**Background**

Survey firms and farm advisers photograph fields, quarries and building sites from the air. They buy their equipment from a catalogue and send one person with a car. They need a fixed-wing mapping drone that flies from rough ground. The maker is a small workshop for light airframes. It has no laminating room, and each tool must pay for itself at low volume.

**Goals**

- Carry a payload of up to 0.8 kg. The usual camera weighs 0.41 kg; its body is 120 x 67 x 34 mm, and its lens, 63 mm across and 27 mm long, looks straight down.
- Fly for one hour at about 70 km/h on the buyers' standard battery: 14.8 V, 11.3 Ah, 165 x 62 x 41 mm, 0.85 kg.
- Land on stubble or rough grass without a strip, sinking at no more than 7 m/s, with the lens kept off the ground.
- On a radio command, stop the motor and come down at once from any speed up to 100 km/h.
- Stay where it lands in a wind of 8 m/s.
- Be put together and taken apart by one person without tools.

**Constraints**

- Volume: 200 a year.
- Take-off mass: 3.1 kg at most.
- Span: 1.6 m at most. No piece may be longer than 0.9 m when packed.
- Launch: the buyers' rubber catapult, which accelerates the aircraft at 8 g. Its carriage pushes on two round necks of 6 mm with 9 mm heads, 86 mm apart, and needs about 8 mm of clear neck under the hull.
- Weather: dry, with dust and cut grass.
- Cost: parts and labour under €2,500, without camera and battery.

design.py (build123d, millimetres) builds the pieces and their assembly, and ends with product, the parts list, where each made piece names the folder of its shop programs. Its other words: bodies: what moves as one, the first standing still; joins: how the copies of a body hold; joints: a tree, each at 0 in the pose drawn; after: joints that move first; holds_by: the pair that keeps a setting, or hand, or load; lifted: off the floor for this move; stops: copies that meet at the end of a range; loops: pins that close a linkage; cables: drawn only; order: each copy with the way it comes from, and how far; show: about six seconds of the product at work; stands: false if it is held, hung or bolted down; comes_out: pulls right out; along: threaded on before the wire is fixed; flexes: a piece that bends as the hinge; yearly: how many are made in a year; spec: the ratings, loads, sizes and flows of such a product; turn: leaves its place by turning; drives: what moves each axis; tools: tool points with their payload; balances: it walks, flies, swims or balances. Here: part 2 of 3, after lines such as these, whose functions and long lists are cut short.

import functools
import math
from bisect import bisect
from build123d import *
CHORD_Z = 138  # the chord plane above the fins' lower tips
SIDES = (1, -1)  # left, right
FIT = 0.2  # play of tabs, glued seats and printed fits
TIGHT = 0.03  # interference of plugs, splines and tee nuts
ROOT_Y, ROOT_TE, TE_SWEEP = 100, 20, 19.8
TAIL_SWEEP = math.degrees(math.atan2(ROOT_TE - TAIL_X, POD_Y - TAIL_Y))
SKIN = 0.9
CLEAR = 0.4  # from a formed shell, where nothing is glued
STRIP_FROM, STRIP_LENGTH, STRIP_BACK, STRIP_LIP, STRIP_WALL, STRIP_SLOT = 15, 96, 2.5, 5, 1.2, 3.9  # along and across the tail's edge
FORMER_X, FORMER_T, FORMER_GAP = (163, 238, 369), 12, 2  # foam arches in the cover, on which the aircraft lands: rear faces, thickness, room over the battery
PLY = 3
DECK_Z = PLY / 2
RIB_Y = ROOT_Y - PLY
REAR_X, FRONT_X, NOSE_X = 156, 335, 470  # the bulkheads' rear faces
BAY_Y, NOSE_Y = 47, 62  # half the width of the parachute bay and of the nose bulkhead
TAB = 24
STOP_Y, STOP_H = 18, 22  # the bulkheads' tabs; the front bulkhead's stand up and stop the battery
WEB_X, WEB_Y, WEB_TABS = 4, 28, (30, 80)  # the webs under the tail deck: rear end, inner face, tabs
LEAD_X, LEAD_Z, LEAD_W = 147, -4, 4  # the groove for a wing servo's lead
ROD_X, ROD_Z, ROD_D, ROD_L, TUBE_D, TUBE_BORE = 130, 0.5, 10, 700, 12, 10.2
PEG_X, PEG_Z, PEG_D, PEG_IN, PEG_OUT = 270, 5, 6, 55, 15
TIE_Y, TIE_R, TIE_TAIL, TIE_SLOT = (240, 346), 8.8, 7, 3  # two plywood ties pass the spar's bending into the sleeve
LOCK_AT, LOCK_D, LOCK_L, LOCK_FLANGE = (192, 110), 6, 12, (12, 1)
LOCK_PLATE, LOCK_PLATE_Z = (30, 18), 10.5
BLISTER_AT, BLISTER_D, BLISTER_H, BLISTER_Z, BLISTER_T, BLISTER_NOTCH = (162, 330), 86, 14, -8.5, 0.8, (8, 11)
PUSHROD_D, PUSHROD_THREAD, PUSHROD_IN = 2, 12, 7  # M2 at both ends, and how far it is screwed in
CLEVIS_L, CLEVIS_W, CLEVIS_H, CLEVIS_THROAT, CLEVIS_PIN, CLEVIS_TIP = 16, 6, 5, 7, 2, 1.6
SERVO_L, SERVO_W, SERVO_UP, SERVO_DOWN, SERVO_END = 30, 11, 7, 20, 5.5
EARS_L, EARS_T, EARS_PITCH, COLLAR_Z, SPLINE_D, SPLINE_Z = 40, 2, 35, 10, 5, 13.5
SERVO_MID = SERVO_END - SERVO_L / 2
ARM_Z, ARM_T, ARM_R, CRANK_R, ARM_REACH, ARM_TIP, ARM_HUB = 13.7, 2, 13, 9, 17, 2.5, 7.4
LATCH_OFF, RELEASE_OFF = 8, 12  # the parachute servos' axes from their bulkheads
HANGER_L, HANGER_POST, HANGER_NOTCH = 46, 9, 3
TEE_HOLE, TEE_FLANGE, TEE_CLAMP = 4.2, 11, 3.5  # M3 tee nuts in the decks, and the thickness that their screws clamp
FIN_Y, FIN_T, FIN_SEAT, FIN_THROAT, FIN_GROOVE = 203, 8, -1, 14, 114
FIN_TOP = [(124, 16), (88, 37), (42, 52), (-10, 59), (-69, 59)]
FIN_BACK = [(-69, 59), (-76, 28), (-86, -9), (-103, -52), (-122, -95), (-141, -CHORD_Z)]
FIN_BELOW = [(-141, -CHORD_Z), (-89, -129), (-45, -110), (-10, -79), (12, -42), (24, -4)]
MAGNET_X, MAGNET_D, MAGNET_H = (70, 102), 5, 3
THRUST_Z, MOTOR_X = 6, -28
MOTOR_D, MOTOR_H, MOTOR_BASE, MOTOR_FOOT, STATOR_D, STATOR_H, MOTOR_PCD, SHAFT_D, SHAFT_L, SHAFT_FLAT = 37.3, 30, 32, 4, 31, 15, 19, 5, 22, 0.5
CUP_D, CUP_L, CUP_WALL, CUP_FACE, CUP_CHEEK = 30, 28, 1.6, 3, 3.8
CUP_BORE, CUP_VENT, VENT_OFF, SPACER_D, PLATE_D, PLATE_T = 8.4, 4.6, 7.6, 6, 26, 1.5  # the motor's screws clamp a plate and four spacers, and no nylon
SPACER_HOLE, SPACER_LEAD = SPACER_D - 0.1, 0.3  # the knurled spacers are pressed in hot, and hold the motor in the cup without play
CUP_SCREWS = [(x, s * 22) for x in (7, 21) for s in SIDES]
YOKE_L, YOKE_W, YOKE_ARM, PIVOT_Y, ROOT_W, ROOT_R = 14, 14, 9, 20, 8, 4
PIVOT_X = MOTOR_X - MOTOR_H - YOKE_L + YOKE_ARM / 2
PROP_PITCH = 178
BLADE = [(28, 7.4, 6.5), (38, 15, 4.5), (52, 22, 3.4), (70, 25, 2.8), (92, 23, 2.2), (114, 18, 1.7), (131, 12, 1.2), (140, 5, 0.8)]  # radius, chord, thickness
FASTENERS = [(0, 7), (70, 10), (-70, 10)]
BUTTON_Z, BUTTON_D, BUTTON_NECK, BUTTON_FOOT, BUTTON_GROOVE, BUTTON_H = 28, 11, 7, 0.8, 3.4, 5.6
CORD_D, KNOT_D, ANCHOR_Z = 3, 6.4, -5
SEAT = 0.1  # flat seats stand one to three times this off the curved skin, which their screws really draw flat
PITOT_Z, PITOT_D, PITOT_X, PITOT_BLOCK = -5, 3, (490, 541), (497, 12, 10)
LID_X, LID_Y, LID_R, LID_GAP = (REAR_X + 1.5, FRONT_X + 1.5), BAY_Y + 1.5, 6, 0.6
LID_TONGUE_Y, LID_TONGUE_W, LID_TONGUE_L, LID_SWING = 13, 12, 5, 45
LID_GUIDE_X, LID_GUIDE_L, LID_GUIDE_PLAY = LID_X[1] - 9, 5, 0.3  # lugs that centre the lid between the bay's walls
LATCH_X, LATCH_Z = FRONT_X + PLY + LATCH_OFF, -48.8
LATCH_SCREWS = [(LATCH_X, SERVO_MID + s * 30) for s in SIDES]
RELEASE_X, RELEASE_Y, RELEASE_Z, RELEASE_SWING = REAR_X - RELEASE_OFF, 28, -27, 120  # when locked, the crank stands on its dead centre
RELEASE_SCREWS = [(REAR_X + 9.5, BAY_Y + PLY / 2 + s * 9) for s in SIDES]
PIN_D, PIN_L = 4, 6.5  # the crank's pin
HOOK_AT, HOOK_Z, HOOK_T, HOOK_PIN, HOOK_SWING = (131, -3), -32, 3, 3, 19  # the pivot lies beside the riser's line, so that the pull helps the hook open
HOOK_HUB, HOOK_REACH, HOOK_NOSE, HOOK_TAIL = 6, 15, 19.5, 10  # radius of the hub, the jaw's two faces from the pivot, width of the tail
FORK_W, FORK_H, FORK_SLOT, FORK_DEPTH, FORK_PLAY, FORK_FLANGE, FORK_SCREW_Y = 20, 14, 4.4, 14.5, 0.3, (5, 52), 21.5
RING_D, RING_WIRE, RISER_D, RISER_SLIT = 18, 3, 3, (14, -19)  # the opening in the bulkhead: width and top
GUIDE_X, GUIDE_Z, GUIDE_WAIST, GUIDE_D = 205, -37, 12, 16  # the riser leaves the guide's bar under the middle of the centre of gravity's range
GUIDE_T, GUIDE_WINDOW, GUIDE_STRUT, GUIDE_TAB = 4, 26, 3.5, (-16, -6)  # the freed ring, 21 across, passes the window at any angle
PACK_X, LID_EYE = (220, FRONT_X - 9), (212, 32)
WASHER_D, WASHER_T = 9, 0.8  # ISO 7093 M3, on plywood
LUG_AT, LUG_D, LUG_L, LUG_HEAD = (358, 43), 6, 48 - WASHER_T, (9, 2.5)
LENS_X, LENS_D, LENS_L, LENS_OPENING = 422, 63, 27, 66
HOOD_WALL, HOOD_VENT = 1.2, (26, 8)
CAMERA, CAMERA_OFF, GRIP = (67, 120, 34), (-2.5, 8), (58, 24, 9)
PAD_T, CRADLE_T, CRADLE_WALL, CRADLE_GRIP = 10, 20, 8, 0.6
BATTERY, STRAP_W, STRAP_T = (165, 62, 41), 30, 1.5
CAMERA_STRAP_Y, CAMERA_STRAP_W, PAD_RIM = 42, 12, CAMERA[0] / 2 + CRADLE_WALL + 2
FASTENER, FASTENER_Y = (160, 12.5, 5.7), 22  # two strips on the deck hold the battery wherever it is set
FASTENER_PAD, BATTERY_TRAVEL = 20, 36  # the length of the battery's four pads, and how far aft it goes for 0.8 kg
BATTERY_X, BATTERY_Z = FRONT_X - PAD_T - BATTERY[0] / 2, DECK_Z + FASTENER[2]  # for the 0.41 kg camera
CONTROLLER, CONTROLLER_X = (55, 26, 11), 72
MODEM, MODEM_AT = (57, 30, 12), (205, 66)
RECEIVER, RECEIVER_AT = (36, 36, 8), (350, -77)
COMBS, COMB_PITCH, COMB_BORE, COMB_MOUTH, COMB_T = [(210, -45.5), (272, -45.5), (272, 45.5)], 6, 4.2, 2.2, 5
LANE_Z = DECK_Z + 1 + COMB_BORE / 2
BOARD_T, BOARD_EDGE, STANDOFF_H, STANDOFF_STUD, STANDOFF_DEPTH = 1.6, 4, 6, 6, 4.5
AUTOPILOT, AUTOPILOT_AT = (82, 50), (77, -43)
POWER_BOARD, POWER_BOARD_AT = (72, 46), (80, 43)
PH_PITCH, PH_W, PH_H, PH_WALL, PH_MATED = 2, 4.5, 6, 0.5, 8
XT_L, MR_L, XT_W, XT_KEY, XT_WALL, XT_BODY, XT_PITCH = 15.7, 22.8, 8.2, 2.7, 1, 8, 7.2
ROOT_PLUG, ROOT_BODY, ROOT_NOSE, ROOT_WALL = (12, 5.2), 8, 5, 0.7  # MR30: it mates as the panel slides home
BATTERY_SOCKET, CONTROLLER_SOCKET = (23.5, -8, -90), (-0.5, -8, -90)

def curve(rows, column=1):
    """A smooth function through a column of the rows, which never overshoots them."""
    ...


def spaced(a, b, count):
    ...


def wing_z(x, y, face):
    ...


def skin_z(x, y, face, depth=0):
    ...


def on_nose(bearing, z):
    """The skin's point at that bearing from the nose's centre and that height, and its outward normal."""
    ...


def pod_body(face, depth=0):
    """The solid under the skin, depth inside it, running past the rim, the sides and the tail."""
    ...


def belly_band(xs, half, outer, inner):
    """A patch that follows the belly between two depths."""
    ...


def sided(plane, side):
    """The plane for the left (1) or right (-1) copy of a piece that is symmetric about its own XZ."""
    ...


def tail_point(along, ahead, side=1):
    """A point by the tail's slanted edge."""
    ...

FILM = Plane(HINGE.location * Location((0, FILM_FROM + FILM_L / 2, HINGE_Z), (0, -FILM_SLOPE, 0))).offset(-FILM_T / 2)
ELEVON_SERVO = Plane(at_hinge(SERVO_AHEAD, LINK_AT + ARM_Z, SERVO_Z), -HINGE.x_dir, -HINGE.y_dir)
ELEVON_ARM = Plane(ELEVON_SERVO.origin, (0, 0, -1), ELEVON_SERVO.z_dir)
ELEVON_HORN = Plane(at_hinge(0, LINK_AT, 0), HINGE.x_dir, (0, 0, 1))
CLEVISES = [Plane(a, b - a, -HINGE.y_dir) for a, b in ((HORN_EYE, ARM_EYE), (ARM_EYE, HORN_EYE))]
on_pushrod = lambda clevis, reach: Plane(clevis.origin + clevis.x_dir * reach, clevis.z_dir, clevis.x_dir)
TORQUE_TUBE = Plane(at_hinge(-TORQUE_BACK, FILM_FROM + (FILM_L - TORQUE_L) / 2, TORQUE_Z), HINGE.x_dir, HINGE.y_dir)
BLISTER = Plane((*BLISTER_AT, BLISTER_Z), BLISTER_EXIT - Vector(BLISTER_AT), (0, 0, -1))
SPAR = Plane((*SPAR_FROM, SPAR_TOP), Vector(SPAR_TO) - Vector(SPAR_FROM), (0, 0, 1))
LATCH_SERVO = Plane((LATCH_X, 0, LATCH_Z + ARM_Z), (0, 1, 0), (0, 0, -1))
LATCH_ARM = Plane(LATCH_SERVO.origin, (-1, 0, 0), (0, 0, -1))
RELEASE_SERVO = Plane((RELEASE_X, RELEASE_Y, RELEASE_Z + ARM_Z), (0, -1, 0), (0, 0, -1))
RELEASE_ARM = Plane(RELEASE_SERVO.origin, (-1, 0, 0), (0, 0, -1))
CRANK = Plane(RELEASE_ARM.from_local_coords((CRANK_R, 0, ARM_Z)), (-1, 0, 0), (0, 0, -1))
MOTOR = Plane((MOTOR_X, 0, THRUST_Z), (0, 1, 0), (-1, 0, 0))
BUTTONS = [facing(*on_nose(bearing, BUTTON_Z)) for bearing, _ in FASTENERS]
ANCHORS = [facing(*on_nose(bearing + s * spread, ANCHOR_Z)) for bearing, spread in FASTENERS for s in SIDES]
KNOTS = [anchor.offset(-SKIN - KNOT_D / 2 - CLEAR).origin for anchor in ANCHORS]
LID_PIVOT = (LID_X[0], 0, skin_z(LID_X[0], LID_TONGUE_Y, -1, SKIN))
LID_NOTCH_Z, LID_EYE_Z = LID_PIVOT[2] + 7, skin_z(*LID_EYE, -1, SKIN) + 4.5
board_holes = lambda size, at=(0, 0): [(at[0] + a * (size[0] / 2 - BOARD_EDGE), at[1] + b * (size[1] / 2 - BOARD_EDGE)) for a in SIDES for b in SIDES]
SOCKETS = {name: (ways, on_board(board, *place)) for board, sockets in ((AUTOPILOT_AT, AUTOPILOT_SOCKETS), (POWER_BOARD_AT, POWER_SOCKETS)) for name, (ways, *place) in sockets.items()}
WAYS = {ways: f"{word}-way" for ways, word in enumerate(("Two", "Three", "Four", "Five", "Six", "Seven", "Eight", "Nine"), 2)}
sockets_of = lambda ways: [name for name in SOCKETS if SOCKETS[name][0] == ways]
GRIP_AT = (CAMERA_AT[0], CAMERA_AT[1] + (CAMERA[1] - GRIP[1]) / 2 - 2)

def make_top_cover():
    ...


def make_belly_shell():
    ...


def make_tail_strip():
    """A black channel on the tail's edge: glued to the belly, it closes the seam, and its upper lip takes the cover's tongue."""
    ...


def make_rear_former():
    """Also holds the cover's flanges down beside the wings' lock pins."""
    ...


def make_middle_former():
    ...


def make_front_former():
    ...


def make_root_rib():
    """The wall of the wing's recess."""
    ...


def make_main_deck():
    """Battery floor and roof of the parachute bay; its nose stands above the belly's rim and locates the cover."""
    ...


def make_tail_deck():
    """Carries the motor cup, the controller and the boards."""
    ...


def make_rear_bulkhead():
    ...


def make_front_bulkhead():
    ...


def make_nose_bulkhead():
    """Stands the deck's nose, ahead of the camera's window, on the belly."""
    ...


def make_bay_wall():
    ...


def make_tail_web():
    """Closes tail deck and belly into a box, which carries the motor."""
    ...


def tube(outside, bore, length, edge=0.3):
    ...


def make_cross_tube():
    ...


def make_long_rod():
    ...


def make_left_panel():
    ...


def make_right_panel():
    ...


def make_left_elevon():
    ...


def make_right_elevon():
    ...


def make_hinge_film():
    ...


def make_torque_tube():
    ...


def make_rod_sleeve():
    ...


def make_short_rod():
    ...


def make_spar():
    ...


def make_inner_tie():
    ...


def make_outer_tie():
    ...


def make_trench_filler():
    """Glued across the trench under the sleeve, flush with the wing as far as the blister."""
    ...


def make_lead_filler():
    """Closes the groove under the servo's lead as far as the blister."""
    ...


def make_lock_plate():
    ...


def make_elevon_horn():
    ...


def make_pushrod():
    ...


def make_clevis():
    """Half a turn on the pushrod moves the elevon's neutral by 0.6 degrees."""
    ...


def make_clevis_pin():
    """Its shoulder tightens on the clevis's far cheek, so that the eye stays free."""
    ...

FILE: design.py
def blister_dome(depth, skirt=0):
    """A shallow dome with steep sides, depth inside the blister's skin."""
    radius, height, flare = BLISTER_D / 2 - depth, BLISTER_H - depth, 0.15
    with BuildPart() as dome:
        with BuildSketch(Plane.XZ):
            with BuildLine():
                Spline((radius, 0), (radius - 5, 0.5 * height), (0.6 * radius, 0.86 * height), (0, height), tangents=((-flare, 1), (-1, 0)))
                Polyline((0, height), (0, -skirt), *([(radius + flare * skirt, -skirt)] if skirt else []), (radius, 0))
            make_face()
        revolve(axis=Axis.Z)
    return dome.part


def blister_notch():
    with BuildSketch() as notch:
        with Locations((BLISTER_D / 2, 0)):
            SlotOverall(2 * BLISTER_NOTCH[1], BLISTER_NOTCH[0])
    return notch.sketch


def make_servo_blister():
    outside, inside, notch = blister_dome(0), blister_dome(BLISTER_T, 2), blister_notch()
    with BuildPart() as blister:
        add(outside)
        add(inside, mode=Mode.SUBTRACT)
        extrude(notch, amount=BLISTER_H, mode=Mode.SUBTRACT)  # for the pushrod
    return blister.part


def make_fin():
    """Slides over the trailing edge into the panel's groove."""
    nose = (FIN_TOP[0][0], wing_z(FIN_TOP[0][0], FIN_Y + FIN_T / 2, 1) + 0.4)
    step = (FIN_GROOVE - FIT, wing_z(FIN_GROOVE, FIN_Y + FIN_T / 2, 1) + 0.4)
    throat = (FIN_THROAT, wing_z(FIN_THROAT, FIN_Y + FIN_T / 2, -1) - FIT)
    with BuildPart() as fin:
        with BuildSketch():
            with BuildLine():
                Spline(*FIN_TOP)
                Spline(*FIN_BACK)
                Spline(*FIN_BELOW)
                Polyline(FIN_BELOW[-1], throat, (FIN_THROAT, FIN_SEAT), (step[0], FIN_SEAT), step, nose, FIN_TOP[0])
            make_face()
        extrude(amount=FIN_T, dir=(0, 0, 1))
        with Locations(*[(x, FIN_SEAT, FIN_T / 2) for x in MAGNET_X]):
            Cylinder((MAGNET_D + 0.1) / 2, 2 * MAGNET_H, rotation=(90, 0, 0), mode=Mode.SUBTRACT)
    return fin.part


# ---------------------------------------------------------------- servos

def make_servo_case():
    with BuildPart() as case:
        with BuildSketch(Plane.XY.offset(-SERVO_DOWN)):
            with Locations((SERVO_MID, 0)):
                RectangleRounded(SERVO_L, SERVO_W, 0.8)
        extrude(amount=SERVO_UP + SERVO_DOWN)
        with BuildSketch():
            with Locations((SERVO_MID, 0)):
                RectangleRounded(EARS_L, SERVO_W, 1)
                with GridLocations(EARS_PITCH, 0, 2, 1):
                    Circle(1.2, mode=Mode.SUBTRACT)
        extrude(amount=EARS_T)
        with BuildSketch(Plane.XY.offset(SERVO_UP)):
            Circle(SERVO_W / 2 - 0.3)
            with Locations((-SERVO_END, 0)):
                Circle(2.5)
        extrude(amount=COLLAR_Z - SERVO_UP)
        with Locations((0, 0, COLLAR_Z)):
            Hole(SPLINE_D / 2 + 0.05, 6)
    return case.part


def make_servo_output():
    with BuildPart() as output:
        with BuildSketch(Plane.XY.offset(COLLAR_Z - 6)):
            Circle(SPLINE_D / 2)  # 21-tooth spline
        extrude(amount=SPLINE_Z - COLLAR_Z + 6)
        with Locations((0, 0, SPLINE_Z)):
            Hole(1, 6)
    return output.part


def make_servo_arm():
    top = ARM_Z + ARM_T / 2
    with BuildPart() as arm:
        with BuildSketch(Plane.XY.offset(top)):
            Polygon((0, -3.2), (ARM_REACH - ARM_TIP, -ARM_TIP), (ARM_REACH - ARM_TIP, ARM_TIP), (0, 3.2), align=None)
            with Locations((ARM_REACH - ARM_TIP, 0)):
                Circle(ARM_TIP)
            with Locations((ARM_R, 0), (CRANK_R, 0)):
                Circle((CLEVIS_PIN + 0.1) / 2, mode=Mode.SUBTRACT)
        extrude(amount=-ARM_T)
        with BuildSketch(Plane.XY.offset(top)):
            Circle(ARM_HUB / 2)
        extrude(amount=COLLAR_Z + 0.5 - top)
        Cylinder((SPLINE_D - TIGHT) / 2, 2 * SPLINE_Z, mode=Mode.SUBTRACT)
        Cylinder(1.1, 3 * top, mode=Mode.SUBTRACT)
    return arm.part


def servo_hanger(servo, screws, off):
    """Two posts for a parachute servo's ears, hung from the deck by two screws, so that the servo lifts out with it; their backs bear on the bulkhead."""
    rise, back = DECK_Z - servo.origin.Z, -off
    seats = [tuple(servo.to_local_coords(Vector(p)))[:2] for p in screws]
    (x0, y), (x1, _) = sorted(seats)
    y0, y1 = min(y - TEE_FLANGE / 2, back), max(y + TEE_FLANGE / 2, -SERVO_W / 2 - FIT)
    with BuildPart() as hanger:
        with BuildSketch():
            with Locations((SERVO_MID, back)):
                Rectangle(HANGER_L, SERVO_W / 2 - back, align=(Align.CENTER, Align.MIN))
            with Locations((SERVO_MID, 0)):
                Rectangle(SERVO_L + 2 * FIT, SERVO_W + 2 * FIT, mode=Mode.SUBTRACT)
        extrude(amount=-rise - TEE_CLAMP)
        with BuildSketch(Plane.XY.offset(-rise)):
            with Locations(((x0 + x1) / 2, (y0 + y1) / 2)):
                RectangleRounded(x1 - x0 + TEE_FLANGE, y1 - y0, 1.5)
            with Locations(*seats):
                Circle(3.4 / 2, mode=Mode.SUBTRACT)
        extrude(amount=-TEE_CLAMP)
        with Locations((SERVO_MID - HANGER_L / 2, -HANGER_NOTCH, -HANGER_POST)):
            Box((HANGER_L - SERVO_L) / 2, SERVO_W, rise, align=(Align.MIN, Align.MIN, Align.MAX), mode=Mode.SUBTRACT)  # the lead's way up
        with Locations(*[(SERVO_MID + s * EARS_PITCH / 2, 0, 0) for s in SIDES]):
            Hole(1.8 / 2, HANGER_POST)
    return hanger.part


def make_latch_hanger():
    return servo_hanger(LATCH_SERVO, LATCH_SCREWS, LATCH_OFF)


def make_release_hanger():
    return servo_hanger(RELEASE_SERVO, RELEASE_SCREWS, RELEASE_OFF)


# ---------------------------------------------------------------- motor and propeller

def make_motor_base():
    with BuildPart() as base:
        with BuildSketch():
            Circle(MOTOR_BASE / 2)
            with PolarLocations(MOTOR_BASE / 2, 4, 45):
                Circle(7, mode=Mode.SUBTRACT)
            with PolarLocations(MOTOR_PCD / 2, 4):
                Circle(1.5, mode=Mode.SUBTRACT)
        extrude(amount=MOTOR_FOOT)
        Cylinder(6.2, MOTOR_H - 3, align=(Align.CENTER, Align.CENTER, Align.MIN))  # the tube of its two ball bearings
        Cylinder(3.15, 3 * MOTOR_H, mode=Mode.SUBTRACT)
    return base.part


def make_motor_windings():
    with BuildPart() as stator:
        with Locations((0, 0, (MOTOR_FOOT + MOTOR_H - 2.6) / 2)):
            Cylinder(STATOR_D / 2, STATOR_H)
            Cylinder(STATOR_D / 2 - 1, MOTOR_H - MOTOR_FOOT - 3.4)
            Cylinder(6.2, MOTOR_H, mode=Mode.SUBTRACT)
            with PolarLocations(13, 12):
                Box(9, 1.2, MOTOR_H, mode=Mode.SUBTRACT)
    return stator.part


def make_motor_bell():
    with BuildPart() as bell:
        with BuildSketch(Plane.XY.offset(MOTOR_FOOT + 0.5)):
            Circle(MOTOR_D / 2)
            Circle(STATOR_D / 2 + 0.25, mode=Mode.SUBTRACT)
        extrude(amount=MOTOR_H - MOTOR_FOOT - 1.5)
        with BuildSketch(Plane.XY.offset(MOTOR_H - 2.5)):
            Circle(MOTOR_D / 2)
            with PolarLocations(11.5, 6, 30):
                RectangleRounded(7.5, 6.5, 1.2, mode=Mode.SUBTRACT)
        extrude(amount=1.5)
        chamfer(bell.edges().group_by(Axis.Z)[-1].sort_by(SortBy.LENGTH)[-1], 1.2)
        with Locations((0, 0, MOTOR_H - 1.25)):
            Cylinder(YOKE_W / 2, 2.5)
        with Locations((0, 0, MOTOR_H / 2)):
            Cylinder(3.1, MOTOR_H - 1)
        with Locations((0, 0, MOTOR_H + SHAFT_L / 2)):
            Cylinder(SHAFT_D / 2, SHAFT_L)
        chamfer(bell.edges().group_by(Axis.Z)[-1], 0.5)
        with Locations((0, -SHAFT_D / 2, MOTOR_H + YOKE_L / 2)):
            Box(SHAFT_D, 2 * SHAFT_FLAT, 8, mode=Mode.SUBTRACT)  # flat for the yoke's set screw
    return bell.part


def make_motor_cup():
    """Vented cup with two anchor tabs."""
    with BuildPart() as cup:
        with BuildSketch(Plane.XY.offset(DECK_Z)):
            with Locations(*[(CUP_SCREWS[-1][0] + 5, s * (CUP_D / 2 + 5.5)) for s in SIDES]):
                RectangleRounded(27, 14, 3, align=(Align.MAX, Align.CENTER))
            with Locations(*CUP_SCREWS):
                Circle(3.4 / 2, mode=Mode.SUBTRACT)
        extrude(amount=TEE_CLAMP)
        with BuildSketch(Plane.XZ):
            Polygon((MOTOR_X + 14, DECK_Z), (CUP_SCREWS[-1][0] + 2, DECK_Z), (CUP_SCREWS[-1][0] + 2, DECK_Z + TEE_CLAMP), (MOTOR_X + CUP_L, THRUST_Z + 9), (MOTOR_X + 14, THRUST_Z + 4), align=None)
        extrude(amount=CUP_D / 2 - CUP_WALL + CUP_CHEEK, both=True)  # cheeks that tie the tabs to the cup
        with Locations((0, 0, THRUST_Z)):
            Box(80, CUP_D - 2 * CUP_WALL, CUP_D, mode=Mode.SUBTRACT)
        with BuildSketch(MOTOR):
            Circle(CUP_D / 2)
        extrude(amount=-CUP_L)
        with BuildSketch(MOTOR.offset(-CUP_FACE)):
            Circle(CUP_D / 2 - CUP_WALL)
        extrude(amount=-CUP_L, mode=Mode.SUBTRACT)
        with BuildSketch(MOTOR):
            Circle(CUP_BORE / 2)
            with GridLocations(2 * VENT_OFF, 2 * VENT_OFF, 2, 2):
                Circle(CUP_VENT / 2)  # air and the three phase leads
        extrude(amount=-CUP_FACE, mode=Mode.SUBTRACT)
        with Locations(MOTOR.location), PolarLocations(MOTOR_PCD / 2, 4):
            CounterSinkHole(SPACER_HOLE / 2, SPACER_HOLE / 2 + SPACER_LEAD, CUP_FACE, 90)
    return cup.part


def make_motor_plate():
    """Inside the cup: holds its face against the motor, and sheds the motor's heat."""
    with BuildPart() as plate:
        with BuildSketch():
            Circle(PLATE_D / 2)
            Circle(CUP_BORE / 2, mode=Mode.SUBTRACT)
            with PolarLocations(MOTOR_PCD / 2, 4):
                Circle(3.3 / 2, mode=Mode.SUBTRACT)
            with PolarLocations(math.hypot(VENT_OFF, VENT_OFF) + CUP_VENT / 2, 4, 45):
                SlotOverall(2 * CUP_VENT, CUP_VENT, mode=Mode.SUBTRACT)
        extrude(amount=PLATE_T)
    return plate.part


def make_motor_spacer():
    """A compression limiter; its knurl, 6.5 across, sinks into the nylon and is left off."""
    return tube(SPACER_D, 3.2, CUP_FACE, 0.1)


def yoke_outline():
    with BuildSketch() as outline:
        with Locations((YOKE_ARM / 2 - YOKE_L, 0)):
            SlotCenterToCenter(2 * PIVOT_Y, YOKE_ARM, rotation=90)
        Rectangle(YOKE_L - 1, YOKE_W, align=(Align.MAX, Align.CENTER))
        fillet(outline.vertices().filter_by(lambda v: abs(v.X + YOKE_L - YOKE_ARM) < 0.01 and abs(v.Y) < YOKE_W), 3.5)
        fillet(outline.vertices().group_by(Axis.X)[-1], 1)
    return outline.sketch


FORK_FLOOR = PIVOT_Y - ROOT_R - 0.05  # the blades' heels stop on it


def make_yoke():
    outline = yoke_outline()
    with BuildPart() as yoke:
        extrude(outline, amount=YOKE_W / 2, both=True)
        with Locations(*[(-YOKE_L / 2, s * (FORK_FLOOR + 10), 0) for s in SIDES]):
            Box(2 * YOKE_L, 20, ROOT_W + FIT, mode=Mode.SUBTRACT)
        with Locations(*[(YOKE_ARM / 2 - YOKE_L, s * PIVOT_Y, 0) for s in SIDES]):
            Cylinder(3.1 / 2, YOKE_W, mode=Mode.SUBTRACT)
        Cylinder(SHAFT_D / 2 + 0.025, 3 * YOKE_L, rotation=(0, 90, 0), mode=Mode.SUBTRACT)
        with Locations((-YOKE_L / 2, 0, YOKE_W / 2)):
            Hole(1.5, YOKE_W / 2)  # M3 set screw
    return yoke.part


def make_blade():
    """Along +y from its pivot; the square heel keeps it from swinging forward."""
    sections, chord, thickness = [], curve(BLADE, 1), curve(BLADE, 2)
    for radius in spaced(BLADE[0][0], BLADE[-1][0], 17):
        pitch = math.radians(min(math.degrees(math.atan(PROP_PITCH / (2 * math.pi * radius))), 2 * (radius - BLADE[0][0])))
        plane = Plane((0, radius - PIVOT_Y, 0), (math.sin(pitch), 0, math.cos(pitch)), (0, 1, 0))
        points = [plane.from_local_coords((chord(radius) / 2 * math.cos(a), thickness(radius) / 2 * math.sin(a) * (1 + 0.3 * math.cos(a)))) for a in spaced(0, 2 * math.pi, 13)[:-1]]
        sections.append(Wire([Edge.make_spline(points, periodic=True, parameters=list(range(13)))]))
    wing = Solid.make_loft(sections)
    with BuildPart() as blade:
        with BuildSketch():
            Circle(ROOT_R)
            Rectangle(2 * ROOT_R, BLADE[0][0] - PIVOT_Y + 0.5, align=(Align.CENTER, Align.MIN))
            Rectangle(ROOT_R, ROOT_R, align=(Align.MIN, Align.MAX))
            Circle(3.1 / 2, mode=Mode.SUBTRACT)
        extrude(amount=ROOT_W / 2, both=True)
        add(wing)
    return blade.part


# ---------------------------------------------------------------- fittings of the pod

def turned(profile):
    with BuildPart() as part:
        with BuildSketch(Plane.XZ):
            Polygon(*profile, align=None)
        revolve(axis=Axis.Z)
    return part.part


BUTTON_PROFILE = [(3.2 / 2, 0), (BUTTON_D / 2 - 1, 0), (BUTTON_D / 2 - 1, BUTTON_FOOT), (BUTTON_NECK / 2, BUTTON_FOOT), (BUTTON_NECK / 2, BUTTON_FOOT + BUTTON_GROOVE),
                  (BUTTON_D / 2, BUTTON_FOOT + BUTTON_GROOVE), (BUTTON_D / 2, BUTTON_H - 0.6), (BUTTON_D / 2 - 0.6, BUTTON_H), (3.2 / 2, BUTTON_H)]
LOCK_PROFILE = [(1.5, 0), (LOCK_FLANGE[0] / 2, 0), (LOCK_FLANGE[0] / 2, LOCK_FLANGE[1]), (LOCK_D / 2, LOCK_FLANGE[1]), (LOCK_D / 2, LOCK_L - 1),
                (LOCK_D / 2 - 1, LOCK_L), (1.5, LOCK_L)]  # tapped M3 through
LUG_THREAD = 11
LUG_PROFILE = [(0, 0), (LUG_HEAD[0] / 2, 0), (LUG_HEAD[0] / 2, LUG_HEAD[1]), (LUG_D / 2, LUG_HEAD[1]), (LUG_D / 2, LUG_L - 0.4), (LUG_D / 2 - 0.4, LUG_L),
               (1.5, LUG_L), (1.5, LUG_L - LUG_THREAD), (0, LUG_L - LUG_THREAD)]


def make_button():
    return turned(BUTTON_PROFILE)


def make_lock_pin():
    return turned(LOCK_PROFILE)


def make_launch_lug():
    """A post from the deck down through the belly, for the catapult's carriage."""
    return turned(LUG_PROFILE)


def rubber_loop(k):
    """From a knot in the belly up round button k and down to a second knot, in the button's coordinates."""
    button, (bearing, spread), lift = BUTTONS[k], FASTENERS[k], CORD_D / 2 + 0.5
    radius, height = (BUTTON_NECK + CORD_D) / 2, SEAT + BUTTON_FOOT + BUTTON_GROOVE / 2
    up = button.to_local_coords(button.origin + Vector(0, 0, 1))
    up = Vector(up.X, up.Y).normalized()
    legs = []
    for s, anchor, knot in zip(SIDES, ANCHORS[2 * k:], KNOTS[2 * k:]):
        leg = [knot, anchor.offset(lift + 0.6).origin]
        for z, share in ((1.5, 0.88), (9, 0.72), (17, 0.56)):
            point, normal = on_nose(bearing + s * spread * share, z)
            leg.append(point + normal * lift)
        legs.append([button.to_local_coords(p) for p in leg])
    turn = math.copysign(1, up.cross(legs[0][-1]).Z)
    wrap = [up.rotate(Axis.Z, turn * a) * (radius / math.cos(math.radians(15))) + Vector(0, 0, height) for a in spaced(75, -75, 6)]
    way = [*legs[0], *wrap, *legs[1][::-1]]
    with BuildPart() as loop:
        for a, b in zip(way, way[1:]):
            add(Solid.make_cylinder(CORD_D / 2 - 0.02, (b - a).length, Plane(a, z_dir=b - a)))
        for p in way:
            with Locations(p):
                Sphere((KNOT_D if p in (way[0], way[-1]) else CORD_D + 0.1) / 2)
    return loop.part


def make_nose_loop():
    return rubber_loop(0)


def make_left_loop():
    return rubber_loop(1)


def make_right_loop():
    return rubber_loop(2)


def make_pitot_tube():
    with BuildPart() as pitot:
        with BuildSketch():
            Circle(PITOT_D / 2)
            Circle(PITOT_D / 2 - 0.5, mode=Mode.SUBTRACT)
        extrude(amount=PITOT_X[1] - PITOT_X[0])
    return pitot.part


def make_pitot_block():
    """Glued under the deck's nose."""
    with BuildPart() as block:
        Box(PITOT_BLOCK[1], PITOT_BLOCK[2], 2 * (-PITOT_Z - DECK_Z), align=(Align.MIN, Align.CENTER, Align.CENTER))
        chamfer(block.edges().group_by(Axis.Z)[0], 1.5)
        Cylinder((PITOT_D + FIT) / 2, 3 * PITOT_BLOCK[1], rotation=(0, 90, 0), mode=Mode.SUBTRACT)
    return block.part


# ---------------------------------------------------------------- parachute

def make_parachute_lid():
    """Flush in the belly: two tongues hold its rear, the latch servo's arm its front."""
    xs = spaced(LID_X[0] - 2, LID_X[1] + 2, 7)
    skin, ribs = belly_band(xs, LID_Y + 2, 0, SKIN), belly_band(xs, LID_Y + 1, SKIN / 2, 3)
    length, middle = LID_X[1] - LID_X[0], sum(LID_X) / 2
    floor = skin_z(LID_X[0] - LID_TONGUE_L, LID_TONGUE_Y + LID_TONGUE_W / 2, -1, SKIN + FIT)
    with BuildPart() as stiffener:
        with BuildSketch():
            with Locations((middle, 0)):
                RectangleRounded(length - 8, 2 * BAY_Y - 4, LID_R)
                with GridLocations((length - 10) / 3, 0, 3, 1):
                    RectangleRounded((length - 10) / 3 - 2, 2 * BAY_Y - 8, LID_R - 2, mode=Mode.SUBTRACT)
        extrude(amount=-100)
        add(ribs, mode=Mode.INTERSECT)
    with BuildPart() as lid:
        with BuildSketch():
            with Locations((middle + LID_GAP / 2, 0)):
                RectangleRounded(length - 3 * LID_GAP, 2 * (LID_Y - LID_GAP), LID_R)
        extrude(amount=-100)
        add(skin, mode=Mode.INTERSECT)
        add(stiffener.part)
        with BuildSketch(*[Plane.XZ.offset(s * LID_TONGUE_Y) for s in SIDES]):
            x, foot = LID_X[0], LID_PIVOT[2] + 0.1
            Polygon((x - LID_TONGUE_L, floor), (x + 2.5, floor), (x + 4, foot), (x + 10, foot), (x + 7, floor + 1.6), (x - LID_TONGUE_L, floor + 1.6), align=None)
        extrude(amount=LID_TONGUE_W / 2, both=True)
        with BuildSketch(Plane.YZ.offset(LID_X[1] - LID_GAP)):
            seat, top = LATCH_Z + ARM_T / 2, skin_z(LID_X[1], 0, -1, SKIN / 2)
            Polygon((-3, seat), (3, seat), (8, top), (-8, top), align=None)  # ramped pad for the latch arm
        extrude(amount=-8)
        with BuildSketch(Plane.YZ.offset(LID_GUIDE_X)):
            outer, inner = BAY_Y - LID_GUIDE_PLAY, BAY_Y - 3.5
            edge, root = (skin_z(LID_GUIDE_X + LID_GUIDE_L / 2, y, -1, SKIN / 2) for y in (outer, inner))
            for s in SIDES:
                Polygon(*[(s * y, z) for y, z in ((inner, root), (outer, edge), (outer, edge + 4), (outer - 1.7, edge + 8), (inner, edge + 8))][::s], align=None)  # tapered guides
        extrude(amount=LID_GUIDE_L)
        with BuildSketch(Plane.YZ.offset(LID_EYE[0])):
            with Locations((LID_EYE[1], LID_EYE_Z)):
                Circle(4)
                Rectangle(8, LID_EYE_Z - skin_z(*LID_EYE, -1, SKIN / 2 + 0.4), align=(Align.CENTER, Align.MAX))
                Circle(1.5, mode=Mode.SUBTRACT)  # eye for the canopy's cord
        extrude(amount=2, both=True)
    return lid.part


def make_parachute():
    """The folded canopy with its 16 lines, as one pack."""
    ends, half = PACK_X, BAY_Y - 2
    bed = belly_band(spaced(ends[0] - 2, ends[1] + 2, 5), half + 2, 3, -20)
    with BuildPart() as pack:
        with Locations((ends[0], 0, -DECK_Z - STRAP_T - 1)):
            Box(ends[1] - ends[0], 2 * half, 50, align=(Align.MIN, Align.CENTER, Align.MAX))
        fillet(pack.edges().filter_by_position(Axis.Z, -40, 0), 8)
        add(bed, mode=Mode.SUBTRACT)
    return pack.part


FORK_BACK = REAR_X - HOOK_AT[0]  # from the hook's pivot to the bulkhead


def lock_blank():
    with BuildSketch() as outline:
        with Locations((-HOOK_HUB, 0)):
            Rectangle(FORK_BACK + HOOK_HUB, FORK_W, align=(Align.MIN, Align.CENTER))
        with Locations((FORK_BACK, 0)):
            Rectangle(*FORK_FLANGE, align=(Align.MAX, Align.CENTER))
        fillet(outline.vertices().filter_by(lambda v: abs(v.Y) < FORK_W / 2 + 0.1), 3.5)
    return outline.sketch


def make_ring_lock():
    """Behind the rear bulkhead: an upright slot takes the ring's rear half, a level one the hook; the ring's front with the riser's eye stays out in the bay."""
    outline = lock_blank()
    with BuildPart() as lock:
        with BuildSketch():
            add(outline)
            with Locations((FORK_BACK, 0)):
                SlotOverall(2 * FORK_DEPTH, FORK_SLOT, mode=Mode.SUBTRACT)
            with Locations((0, HOOK_AT[1])):
                Circle((HOOK_PIN - TIGHT / 2) / 2, mode=Mode.SUBTRACT)
        extrude(amount=FORK_H / 2, both=True)
        with Locations((FORK_BACK - FORK_FLANGE[0], 0, 0)):
            Box(2 * FORK_BACK, FORK_FLANGE[1], HOOK_T + FORK_PLAY, align=(Align.MAX, Align.CENTER, Align.CENTER), mode=Mode.SUBTRACT)
        with Locations(*[(FORK_BACK, s * FORK_SCREW_Y, 0) for s in SIDES]):
            Cylinder(1.5, 2 * FORK_FLANGE[0] + 1, rotation=(0, 90, 0), mode=Mode.SUBTRACT)  # M3
    return lock.part


def make_release_hook():
    """Its jaw stands through the ring; the crank's pin runs in the slot of its tail."""
    shank, tip = (s * (FORK_SLOT / 2 + FORK_PLAY) - HOOK_AT[1] for s in (-1, 1))
    x, near = CRANK.origin.X - HOOK_AT[0], CRANK.origin.Y - HOOK_AT[1]
    far = math.dist(HOOK_AT, (RELEASE_X, RELEASE_Y)) + CRANK_R
    with BuildPart() as hook:
        with BuildSketch() as outline:
            Polygon((0, -HOOK_HUB), (HOOK_NOSE + 1, -HOOK_HUB), (HOOK_NOSE + 1, tip), (HOOK_REACH, tip), (HOOK_REACH, shank), (0, shank), align=None)
            Circle(HOOK_NOSE, mode=Mode.INTERSECT)
            fillet(outline.vertices().filter_by(lambda v: v.X > HOOK_HUB), 0.6)
            Circle(HOOK_HUB)
            Polygon((1 - HOOK_HUB / 2, 0), (HOOK_HUB - 1, 0), (x + HOOK_TAIL / 2, near), (x - HOOK_TAIL / 2, near), align=None)
            with Locations((x, (near + far) / 2)):
                SlotCenterToCenter(far - near, HOOK_TAIL, rotation=90)
                SlotCenterToCenter(far - near + 1, PIN_D + FIT, rotation=90, mode=Mode.SUBTRACT)
            Circle((HOOK_PIN + FIT) / 2, mode=Mode.SUBTRACT)
        extrude(amount=HOOK_T)
    return hook.part


def make_hook_pin():
    return tube(HOOK_PIN, 0, FORK_H)


def make_release_pin():
    """The crank's pin, tapped M2 through."""
    return turned([(1, 0), (PIN_D / 2, 0), (PIN_D / 2, PIN_L - 0.4), (PIN_D / 2 - 0.4, PIN_L), (1, PIN_L)])


def make_riser_ring():
    with BuildPart() as ring:
        Torus(RING_D / 2, RING_WIRE / 2)
    return ring.part

def make_riser_guide():
    """A frame across the bay. The riser turns down over its waisted bar; its struts meet the lock's pull, so that the bulkhead between them is only squeezed."""
    window, foot, floor = GUIDE_WINDOW / 2, REAR_X + PLY, GUIDE_Z - GUIDE_WAIST / 2 + 1
    half = [(FORK_FLANGE[1] / 2 + 2, floor), (BAY_Y, GUIDE_TAB[0] - 8), *((y, GUIDE_TAB[0]) for y in (BAY_Y, BAY_Y + PLY)), *((y, GUIDE_TAB[1]) for y in (BAY_Y + PLY, BAY_Y)), (BAY_Y, -DECK_Z)]
    with BuildPart() as guide:
        with BuildSketch(Plane.YZ.offset(GUIDE_X)):
            Polygon(*half, *((-y, z) for y, z in half[::-1]), align=None)
            with Locations((0, GUIDE_Z + GUIDE_WAIST / 2 + GUIDE_WINDOW)):
                RectangleRounded(GUIDE_WINDOW, GUIDE_WINDOW + GUIDE_WAIST / 2, 3, align=(Align.CENTER, Align.MAX), mode=Mode.SUBTRACT)
            with Locations(*[(s * FORK_SCREW_Y, HOOK_Z) for s in SIDES]):
                Circle(4, mode=Mode.SUBTRACT)  # passes the driver
            with Locations(*[(s * (BAY_Y + window) / 2, GUIDE_TAB[0]) for s in SIDES]):
                Circle(8, mode=Mode.SUBTRACT)
        extrude(amount=GUIDE_T / 2, both=True)
        with BuildSketch(Plane((GUIDE_X, 0, GUIDE_Z))):
            with BuildLine():
                ThreePointArc((GUIDE_D / 2, -window), (GUIDE_WAIST / 2, 0), (GUIDE_D / 2, window))
                Polyline((GUIDE_D / 2, window), *((x, s * (window + GUIDE_STRUT)) for x, s in ((GUIDE_D / 2, 1), (0, 1), (0, -1), (GUIDE_D / 2, -1))), (GUIDE_D / 2, -window))
            make_face()
        revolve(axis=Axis((GUIDE_X, 0, GUIDE_Z), (0, 1, 0)))
        with BuildSketch(*[Plane.XZ.offset(y) for y in (window, -window - GUIDE_STRUT)]):
            Polygon((foot, HOOK_Z + FORK_H / 2), *((x, HOOK_Z - FORK_H / 2) for x in (foot, foot + GUIDE_T)), (GUIDE_X, GUIDE_Z - GUIDE_D / 2 + 0.5), (GUIDE_X, HOOK_Z + FORK_H / 2), align=None)
        extrude(amount=GUIDE_STRUT)
        with BuildSketch(Plane((foot, 0, HOOK_Z), (0, 1, 0), (1, 0, 0))):
            Rectangle(FORK_FLANGE[1], FORK_H)
            Rectangle(RISER_SLIT[0] + 2, FORK_H, mode=Mode.SUBTRACT)
            with GridLocations(2 * FORK_SCREW_Y, 0, 2, 1):
                Circle(3.4 / 2, mode=Mode.SUBTRACT)
        extrude(amount=GUIDE_T)
    return guide.part


# ---------------------------------------------------------------- payload and electrics

def block(size, radius):
    with BuildPart() as part:
        Box(*size, align=(Align.CENTER, Align.CENTER, Align.MIN))
        fillet(part.edges(), radius)
    return part.part


def make_camera():
    """An APS-C body on its face, with a 20 mm pancake lens."""
    with BuildPart() as camera:
        with BuildSketch():
            with Locations(CAMERA_OFF):
                RectangleRounded(CAMERA[0], CAMERA[1], 6)
        extrude(amount=CAMERA[2])
        fillet(camera.edges().group_by(Axis.Z)[-1], 2)
        with BuildSketch():
            with Locations((GRIP_AT[0] - LENS_X, GRIP_AT[1])):
                RectangleRounded(GRIP[0], GRIP[1], 10)
        extrude(amount=-GRIP[2])
        fillet(camera.edges().group_by(Axis.Z)[0], 4)
        Cylinder(LENS_D / 2, LENS_L, align=(Align.CENTER, Align.CENTER, Align.MAX))
        with Locations((0, 0, -LENS_L)):
            Cone(LENS_D / 2 - 7, 10, 3, align=(Align.CENTER, Align.CENTER, Align.MIN), mode=Mode.SUBTRACT)
        with Locations((CAMERA_OFF[0] + 5, CAMERA_OFF[1] - 12, CAMERA[2])):
            Box(42, 76, 1, mode=Mode.SUBTRACT)  # its screen
    return camera.part


def make_cradle_pad():
    """Under the deck: the camera lies on it."""
    with BuildPart() as pad:
        with BuildSketch():
            with Locations((CAMERA_OFF[0], -4)):
                RectangleRounded(2 * PAD_RIM, CAMERA[1] - 4, 14)
            Circle(LENS_D / 2 + 0.5, mode=Mode.SUBTRACT)
            with Locations((GRIP_AT[0] - LENS_X, GRIP_AT[1] + 5)):
                RectangleRounded(GRIP[0] + 2, GRIP[1] + 12, 8, mode=Mode.SUBTRACT)
        extrude(amount=PAD_T)
    return pad.part


def make_lens_hood():
    """Lines the opening from the pad down to the belly; the cooling air that passes the lens leaves by four notches."""
    room = pod_body(-1, SKIN + CLEAR)
    with BuildPart() as hood:
        with BuildSketch(Plane((LENS_X, 0, -DECK_Z - PAD_T))):
            Circle(LENS_OPENING / 2 + HOOD_WALL)
            Circle(LENS_OPENING / 2, mode=Mode.SUBTRACT)
        extrude(amount=-50)
        add(room, mode=Mode.INTERSECT)
        with Locations((LENS_X, 0, -DECK_Z - PAD_T)), PolarLocations(LENS_OPENING / 2, 4):
            Box(20, HOOD_VENT[0], 2 * HOOD_VENT[1], mode=Mode.SUBTRACT)
    return hood.part


def make_cradle():
    """On the deck: grips the camera's sides."""
    with BuildPart() as cradle:
        with BuildSketch():
            RectangleRounded(CAMERA[0] + 2 * CRADLE_WALL, CAMERA[1] + CRADLE_WALL + 2, 16)
            RectangleRounded(CAMERA[0] - 2 * CRADLE_GRIP, CAMERA[1] - 2 * CRADLE_GRIP, 6, mode=Mode.SUBTRACT)
        extrude(amount=CRADLE_T)
    return cradle.part


def make_camera_strap():
    """Through two slots of the deck and round camera, cradle and pad: it holds the camera when the aircraft hangs and lands on its back."""
    top = CAMERA[2] - DECK_Z
    half = [(PAD_RIM, -DECK_Z - PAD_T), (PAD_RIM, DECK_Z), (CAMERA[0] / 2 + CRADLE_WALL, DECK_Z + CRADLE_T), (CAMERA[0] / 2, top)]
    inside = [*half, *((-x, z) for x, z in half[::-1])]
    with BuildPart() as strap:
        with BuildSketch(Plane.XZ):
            Polygon(*inside, align=None)
            offset(amount=STRAP_T)
            Polygon(*inside, align=None, mode=Mode.SUBTRACT)
            with Locations((0, top + 1.5 * STRAP_T)):
                Rectangle(CAMERA[0] - 6, STRAP_T)  # the lap of hook and loop
        extrude(amount=CAMERA_STRAP_W / 2, both=True)
    return strap.part


def make_battery_fastener():
    """The deck's strip with two of the battery's pads, as mated: a hand seats and parts them, and they stay on the strip over the battery's travel."""
    length, width, height = FASTENER
    end = (length - FASTENER_PAD) / 2
    with BuildPart() as strip:
        Box(length, width, height / 2, align=(Align.CENTER, Align.CENTER, Align.MIN))
        with Locations((end, 0, height / 2), (BATTERY_TRAVEL - end, 0, height / 2)):
            Box(FASTENER_PAD, width, height / 2, align=(Align.CENTER, Align.CENTER, Align.MIN))
    return strip.part


def make_battery():
    return block(BATTERY, 3)


def make_battery_pad():
    """On the front bulkhead's tabs."""
    with BuildPart() as pad:
        with BuildSketch():
            RectangleRounded(2 * STOP_Y + TAB, STOP_H - DECK_Z, 2, align=(Align.CENTER, Align.MIN))
        extrude(amount=PAD_T)
    return pad.part


def make_cable_comb():
    """Four leads press into it from above."""
    with BuildPart() as comb:
        with BuildSketch(Plane.YZ):
            RectangleRounded(5 * COMB_PITCH - COMB_BORE, COMB_BORE + 2, 0.5, align=(Align.CENTER, Align.MIN))
            with Locations((0, LANE_Z - DECK_Z)), GridLocations(COMB_PITCH, 0, 4, 1):
                Circle(COMB_BORE / 2, mode=Mode.SUBTRACT)
                Rectangle(COMB_MOUTH, COMB_BORE, align=(Align.CENTER, Align.MIN), mode=Mode.SUBTRACT)
        extrude(amount=COMB_T / 2, both=True)
    return comb.part


def make_battery_strap():
    height = BATTERY_Z + BATTERY[2] + DECK_Z
    with BuildPart() as strap:
        with BuildSketch(Plane.YZ):
            RectangleRounded(BATTERY[1] + 2 * STRAP_T, height + 2 * STRAP_T, STRAP_T + 0.5)
            RectangleRounded(BATTERY[1], height, 0.5, mode=Mode.SUBTRACT)
            with Locations((0, height / 2 + 1.5 * STRAP_T)):
                Rectangle(BATTERY[1] - 12, STRAP_T)  # the lap of hook and loop
        extrude(amount=STRAP_W / 2, both=True)
    return strap.part


def make_motor_controller():
    body, socket = block(CONTROLLER, 2), xt_outline(XT_WALL, MR_L)
    with BuildPart() as controller:
        add(body)
        with Locations((0, 0, CONTROLLER[2])):
            with GridLocations(0, 4, 1, 5):
                Box(CONTROLLER[0] - 20, 2, 5, mode=Mode.SUBTRACT)  # cooling ribs
        extrude(socket.moved(Plane.YZ.location).moved(Location((-CONTROLLER[0] / 2, 0, CONTROLLER[2] / 2))), amount=XT_BODY, dir=(1, 0, 0), mode=Mode.SUBTRACT)
    return controller.part


def make_modem():
    body = block(MODEM, 1)
    with BuildPart() as modem:
        add(body)
        with Locations(Plane((MODEM[0] / 2, 0, MODEM[2] / 2), z_dir=(1, 0, 0)).location):
            Cylinder(4, 12, align=(Align.CENTER, Align.CENTER, Align.MIN))
            Cylinder(2, 86, align=(Align.CENTER, Align.CENTER, Align.MIN))  # quarter-wave aerial
    return modem.part


def make_receiver():
    body = block(RECEIVER, 1)
    with BuildPart() as receiver:
        add(body)
        with BuildSketch(Plane.XY.offset(RECEIVER[2])):
            RectangleRounded(25, 25, 3)  # patch aerial
        extrude(amount=6)
    return receiver.part


def bare_board(size, poles=()):
    with BuildPart() as board:
        with BuildSketch():
            RectangleRounded(*size, 2)
            with Locations(*board_holes(size)):
                Circle(3.2 / 2, mode=Mode.SUBTRACT)
            for x, y, turn in poles:
                with Locations(Location((x, y), turn)), GridLocations(XT_PITCH, 0, 2, 1):
                    Circle(4.5 / 2, mode=Mode.SUBTRACT)
        extrude(amount=BOARD_T)
    return board.part


def make_autopilot():
    return bare_board(AUTOPILOT)


def make_power_board():
    return bare_board(POWER_BOARD, (BATTERY_SOCKET, CONTROLLER_SOCKET))


def ph_socket(ways):
    """JST PH header, with the window that keys its plug."""
    length = PH_PITCH * (ways - 1) + 3.9
    with BuildPart() as socket:
        with BuildSketch():
            Rectangle(length, PH_W)
        extrude(amount=PH_H)
        with BuildSketch(Plane.XY.offset(PH_H)):
            Rectangle(length - 2 * PH_WALL, PH_W - 2 * PH_WALL)
            Rectangle(length - 4.8, PH_W / 2, align=(Align.CENTER, Align.MIN))
        extrude(amount=PH_MATED - 6.85 - PH_H, mode=Mode.SUBTRACT)
    return socket.part


def ph_plug(ways):
    """JST PH housing, as it sits in its header."""
    length = PH_PITCH * (ways - 1) + 3.9
    with BuildPart() as plug:
        with BuildSketch(Plane.XY.offset(PH_MATED)):
            Rectangle(length - 2 * PH_WALL + TIGHT, PH_W - 2 * PH_WALL + TIGHT)
            Rectangle(length - 5, PH_W / 2, align=(Align.CENTER, Align.MIN))
        extrude(amount=-6.85)
        chamfer(plug.edges().group_by(Axis.Z)[0], 0.2)
        with BuildSketch(Plane.XY.offset(PH_MATED)):
            Rectangle(length, PH_W)
        extrude(amount=-1)
    return plug.part


def xt_outline(inset, length=XT_L):
    """A power connector's section: a rectangle with two corners cut off as its key."""
    x, y, key = length / 2 - inset, XT_W / 2 - inset, XT_KEY - 0.6 * inset
    with BuildSketch() as outline:
        Polygon((x, -y), (x, y), (key - x, y), (-x, y - key), (-x, key - y), (key - x, -y), align=None)
    return outline.sketch


def make_xt60_male():
    outside, inside = xt_outline(0), xt_outline(XT_WALL)
    with BuildPart() as male:
        extrude(outside, amount=2 * XT_BODY)
        extrude(inside.moved(Location((0, 0, XT_BODY))), amount=XT_BODY, mode=Mode.SUBTRACT)
        with Locations(*[(s * XT_PITCH / 2, 0, 1.25 * XT_BODY) for s in SIDES]):
            Cylinder(3.5 / 2, XT_BODY)
    return male.part


def make_xt60_female():
    outside, nose = xt_outline(0), xt_outline(XT_WALL + 0.05)
    with BuildPart() as female:
        extrude(nose, amount=2 * XT_BODY - 0.3)
        chamfer(female.edges().group_by(Axis.Z)[-1], 0.4)
        extrude(outside, amount=XT_BODY)
        with Locations(*[(s * XT_PITCH / 2, 0, 2 * XT_BODY) for s in SIDES]):
            Hole((3.5 - TIGHT) / 2, XT_BODY - 1)
    return female.part


def make_motor_plug():
    outside, nose = xt_outline(0, MR_L), xt_outline(XT_WALL - TIGHT / 2, MR_L)
    with BuildPart() as plug:
        extrude(nose, amount=XT_BODY - 0.3)
        chamfer(plug.edges().group_by(Axis.Z)[-1], 0.4)
        extrude(outside, amount=-XT_BODY)
    return plug.part


def root_outline(inset):
    """An MR30's section: square at one end and round at the other as its key."""
    length, width = (size - 2 * inset for size in ROOT_PLUG)
    with BuildSketch() as outline:
        SlotOverall(length, width)
        Rectangle(length / 2, width, align=(Align.MIN, Align.CENTER))
    return outline.sketch


def make_root_socket():
    """In the root rib; its nose stands out into the wing's recess."""
    outside, nose = root_outline(0), root_outline(ROOT_WALL - TIGHT / 2)
    with BuildPart() as socket:
        extrude(nose, amount=ROOT_NOSE)
        chamfer(socket.edges().group_by(Axis.Z)[-1], 0.6)
        extrude(outside, amount=-ROOT_BODY)
    return socket.part


def make_root_plug():
    """Flush in the panel's root, and glued there while it is mated."""
    outside, inside = root_outline(0), root_outline(ROOT_WALL)
    with BuildPart() as plug:
        extrude(outside, amount=ROOT_NOSE + ROOT_BODY)
        extrude(inside, amount=ROOT_NOSE, mode=Mode.SUBTRACT)
    return plug.part


# ---------------------------------------------------------------- standard parts

def screw(d, length, head, height, socket, domed=False):
    with BuildPart() as part:
        Cylinder(head / 2, height, align=(Align.CENTER, Align.CENTER, Align.MIN))
        fillet(part.edges().group_by(Axis.Z)[-1], 0.8 * height if domed else 0.1 * d)
        Cylinder(d / 2, length, align=(Align.CENTER, Align.CENTER, Align.MAX))
        with BuildSketch(Plane.XY.offset(height)):
            RegularPolygon(socket / 2, 6, major_radius=False)
        extrude(amount=-0.6 * height, mode=Mode.SUBTRACT)
    return part.part


def nut(d, flats, height, collar=0):
    with BuildPart() as part:
        with BuildSketch():
            RegularPolygon(flats / 2, 6, major_radius=False)
        extrude(amount=height)
        if collar:
            Cylinder(0.47 * flats, collar, align=(Align.CENTER, Align.CENTER, Align.MIN))
        Cylinder(d / 2, 4 * height, mode=Mode.SUBTRACT)
    return part.part


def make_button_head_m3(length):
    return screw(3, length, 5.7, 1.65, 2, domed=True)


def make_motor_screw():
    return screw(3, 8, 5.5, 3, 2.5)


def make_pivot_screw():
    return screw(3, 20, 5.5, 3, 2.5)


def make_pan_head_m2():
    return screw(2, 6, 4, 1.6, 1.3, domed=True)


def make_ear_screw():
    return screw(2.2, 9.5, 4.2, 1.8, 1.3, domed=True)


def make_set_screw():
    with BuildPart() as part:
        Cylinder(1.5, 5, align=(Align.CENTER, Align.CENTER, Align.MAX))
        with BuildSketch():
            RegularPolygon(0.75, 6, major_radius=False)
        extrude(amount=-2, mode=Mode.SUBTRACT)
    return part.part


def make_washer():
    return turned([(1.6, 0), (WASHER_D / 2, 0), (WASHER_D / 2, WASHER_T), (1.6, WASHER_T)])


def make_tee_nut():
    """Its four prongs, which bite into the plywood, are left off."""
    barrel = (TEE_HOLE + TIGHT) / 2
    return turned([(1.5, -1), (TEE_FLANGE / 2, -1), (TEE_FLANGE / 2, 0), (barrel, 0), (barrel, PLY - FIT), (1.5, PLY - FIT)])


def make_magnet():
    return tube(MAGNET_D, 0, MAGNET_H)


def make_standoff():
    with BuildPart() as part:
        with BuildSketch():
            RegularPolygon(5.5 / 2, 6, major_radius=False, rotation=30)
        extrude(amount=STANDOFF_H)
        with Locations((0, 0, STANDOFF_H)):
            Hole(1.5, STANDOFF_DEPTH)
        Cylinder(1.5, STANDOFF_STUD, align=(Align.CENTER, Align.CENTER, Align.MAX))
    return part.part


def up(x, y, z):
    """A place or point of the aircraft, raised onto the floor."""
    return [x, y, z + CHORD_Z]


if __name__ == "__main__":
    air = Location(up(0, 0, 0))
    on = lambda plane, lift=0: air * plane.offset(lift).location
    at = lambda x, y, z, turn=(0, 0, 0): air * Location((x, y, z), turn)
    both = lambda plane, lift=0: [on(sided(plane, s), lift) for s in SIDES]
    spanwise = lambda x, y, z: Plane((x, y, z), (1, 0, 0), (0, 1, 0))
    upright = lambda y, thickness: air * Plane.XZ.offset(-y - thickness / 2).location
    over = (180, 0, 0)
    servos = [*both(ELEVON_SERVO), on(LATCH_SERVO), on(RELEASE_SERVO)]
    arms = [*both(ELEVON_ARM), on(LATCH_ARM), on(RELEASE_ARM)]
    pivots = [at(PIVOT_X, 0, THRUST_Z, turn) * Location((0, PIVOT_Y, 0)) for turn in ((0, 0, 0), over)]
    lugs = [at(LUG_AT[0], s * LUG_AT[1], 0) for s in SIDES]
    forks = [on(Plane((REAR_X + PLY + GUIDE_T, s * FORK_SCREW_Y, HOOK_Z), z_dir=(1, 0, 0))) for s in SIDES]
    clevises = [sided(p, s) for s in SIDES for p in CLEVISES]
    motor_screws = [on(MOTOR, -CUP_FACE) * p for p in PolarLocations(MOTOR_PCD / 2, 4)]
    strip = Plane((*tail_point(STRIP_FROM + STRIP_LENGTH / 2, 0), 0), Vector(1, 0).rotate(Axis.Z, -TAIL_SWEEP), (0, 0, 1))
    rib, wall, sleeve, peg, spar, filler, plate, film = make_root_rib(), make_bay_wall(), make_rod_sleeve(), make_short_rod(), make_spar(), make_trench_filler(), make_lock_plate(), make_hinge_film()
    lead_filler, web, comb, inner_tie, outer_tie, torque_tube = make_lead_filler(), make_tail_web(), make_cable_comb(), make_inner_tie(), make_outer_tie(), make_torque_tube()
    clevis, clevis_pin, root_socket, root_plug = make_clevis(), make_clevis_pin(), make_root_socket(), make_root_plug()
    spacer, camera_strap, fastener = make_motor_spacer(), make_camera_strap(), make_battery_fastener()
    horn, pushrod, blister, fin, magnet, channel, blade = make_elevon_horn(), make_pushrod(), make_servo_blister(), make_fin(), make_magnet(), make_tail_strip(), make_blade()
    case, output, arm, m2x6, ear_screw = make_servo_case(), make_servo_output(), make_servo_arm(), make_pan_head_m2(), make_ear_screw()
    button, lock_pin, lug, standoff, tee_nut, washer = make_button(), make_lock_pin(), make_launch_lug(), make_standoff(), make_tee_nut(), make_washer()
    m3x5, m3x8, m3x12, motor_screw, pivot_screw = *map(make_button_head_m3, (5, 8, 12)), make_motor_screw(), make_pivot_screw()
    m2_nut, m3_nut, lock_nut = nut(2, 4, 1.6), nut(3, 5.5, 2.4), nut(3, 5.5, 2.4, 4)
    socket, plug, male, female = {ways: ph_socket(ways) for ways in WAYS}, {ways: ph_plug(ways) for ways in WAYS}, make_xt60_male(), make_xt60_female()
    seats = lambda ways: [air * SOCKETS[name][1] for name in sockets_of(ways)]
    mated = Location((0, 0, 3 * XT_BODY), over)
    assembly = Compound(children=[
        air * make_belly_shell(),  # Belly shell-1
        air * make_top_cover(),  # Top cover-1
        on(Plane.YZ, FORMER_X[0]) * make_rear_former(),  # Rear former-1
        on(Plane.YZ, FORMER_X[1]) * make_middle_former(),  # Middle former-1
        on(Plane.YZ, FORMER_X[2]) * make_front_former(),  # Front former-1
        *[p * channel for p in both(strip)],  # Tail strip
        at(0, 0, -DECK_Z) * make_main_deck(),  # Main deck-1
        at(0, 0, -DECK_Z) * make_tail_deck(),  # Tail deck-1
        *[upright(s * (RIB_Y + PLY / 2), PLY) * rib for s in SIDES],  # Root rib
        on(Plane.YZ, REAR_X) * make_rear_bulkhead(),  # Rear bulkhead-1
        on(Plane.YZ, FRONT_X) * make_front_bulkhead(),  # Front bulkhead-1
        on(Plane.YZ, NOSE_X) * make_nose_bulkhead(),  # Nose bulkhead-1
        *[upright(s * (BAY_Y + PLY / 2), PLY) * wall for s in SIDES],  # Bay wall
        *[upright(s * (WEB_Y + PLY / 2), PLY) * web for s in SIDES],  # Tail web
        on(spanwise(ROD_X, FIT / 2 - ROOT_Y, ROD_Z)) * make_cross_tube(),  # Cross tube-1
        on(spanwise(ROD_X, -ROD_L / 2, ROD_Z)) * make_long_rod(),  # Long rod-1
        air * make_left_panel(),  # Left panel-1
        air * make_right_panel(),  # Right panel-1
        air * make_left_elevon(),  # Left elevon-1
        air * make_right_elevon(),  # Right elevon-1
        *[p * film for p in both(FILM)],  # Hinge film
        *[p * torque_tube for p in both(TORQUE_TUBE)],  # Torque tube
        *[p * sleeve for p in both(spanwise(ROD_X, ROOT_Y + 0.5, ROD_Z))],  # Rod sleeve
        *[p * peg for p in both(spanwise(PEG_X, ROOT_Y - PEG_OUT, PEG_Z))],  # Short rod
        *[p * spar for p in both(SPAR)],  # Spar
        *[upright(s * TIE_Y[0], PLY) * inner_tie for s in SIDES],  # Inner tie
        *[upright(s * TIE_Y[1], PLY) * outer_tie for s in SIDES],  # Outer tie
        *[on(Plane((ROD_X, 0, 0), (0, s, 0), (s, 0, 0)), -TUBE_D / 2) * filler for s in SIDES],  # Trench filler
        *[on(Plane((LEAD_X, 0, 0), (0, s, 0), (s, 0, 0)), -LEAD_W / 2) * lead_filler for s in SIDES],  # Lead filler
        *[at(LOCK_AT[0], s * LOCK_AT[1], LOCK_PLATE_Z) * plate for s in SIDES],  # Lock plate
        *[p * horn for p in both(ELEVON_HORN)],  # Elevon horn
        *[on(on_pushrod(p, CLEVIS_L - PUSHROD_IN)) * pushrod for p in clevises[::2]],  # Pushrod
        *[on(p) * clevis for p in clevises],  # Clevis
        *[on(p, CLEVIS_W / 2) * clevis_pin for p in clevises],  # Clevis pin
        *[on(on_pushrod(p, CLEVIS_L)) * m2_nut for p in clevises],  # Clevis nut
        *[p * blister for p in both(BLISTER)],  # Servo blister
        *[upright(s * FIN_Y, FIN_T) * fin for s in SIDES],  # Fin
        *[at(x, s * FIN_Y, FIN_SEAT - MAGNET_H) * magnet for s in SIDES for x in MAGNET_X],  # Wing magnet
        *[at(x, s * FIN_Y, FIN_SEAT) * magnet for s in SIDES for x in MAGNET_X],  # Fin magnet
        *[p * case for p in servos],  # Servo case
        *[p * output for p in arms],  # Servo output
        *[p * arm for p in arms],  # Servo arm
        *[p * Location((0, 0, ARM_Z + ARM_T / 2)) * m2x6 for p in arms],  # Arm screw
        on(LATCH_SERVO) * make_latch_hanger(),  # Latch hanger-1
        on(RELEASE_SERVO) * make_release_hanger(),  # Release hanger-1
        *[at(x, y, DECK_Z + TEE_CLAMP) * m3x8 for x, y in LATCH_SCREWS + RELEASE_SCREWS],  # Hanger screw
        *[p * Location((SERVO_MID + s * EARS_PITCH / 2, 0, EARS_T)) * ear_screw for p in servos[2:] for s in SIDES],  # Ear screw
        on(MOTOR) * make_motor_base(),  # Motor base-1
        on(MOTOR) * make_motor_windings(),  # Motor windings-1
        on(MOTOR) * make_motor_bell(),  # Motor bell-1
        air * make_motor_cup(),  # Motor cup-1
        on(MOTOR, -CUP_FACE - PLATE_T) * make_motor_plate(),  # Motor plate-1
        *[p * spacer for p in motor_screws],  # Motor spacer
        *[p * Location((0, 0, -PLATE_T), over) * motor_screw for p in motor_screws],  # Motor screw
        *[at(x, y, -DECK_Z) * tee_nut for x, y in CUP_SCREWS + LATCH_SCREWS + RELEASE_SCREWS],  # Tee nut
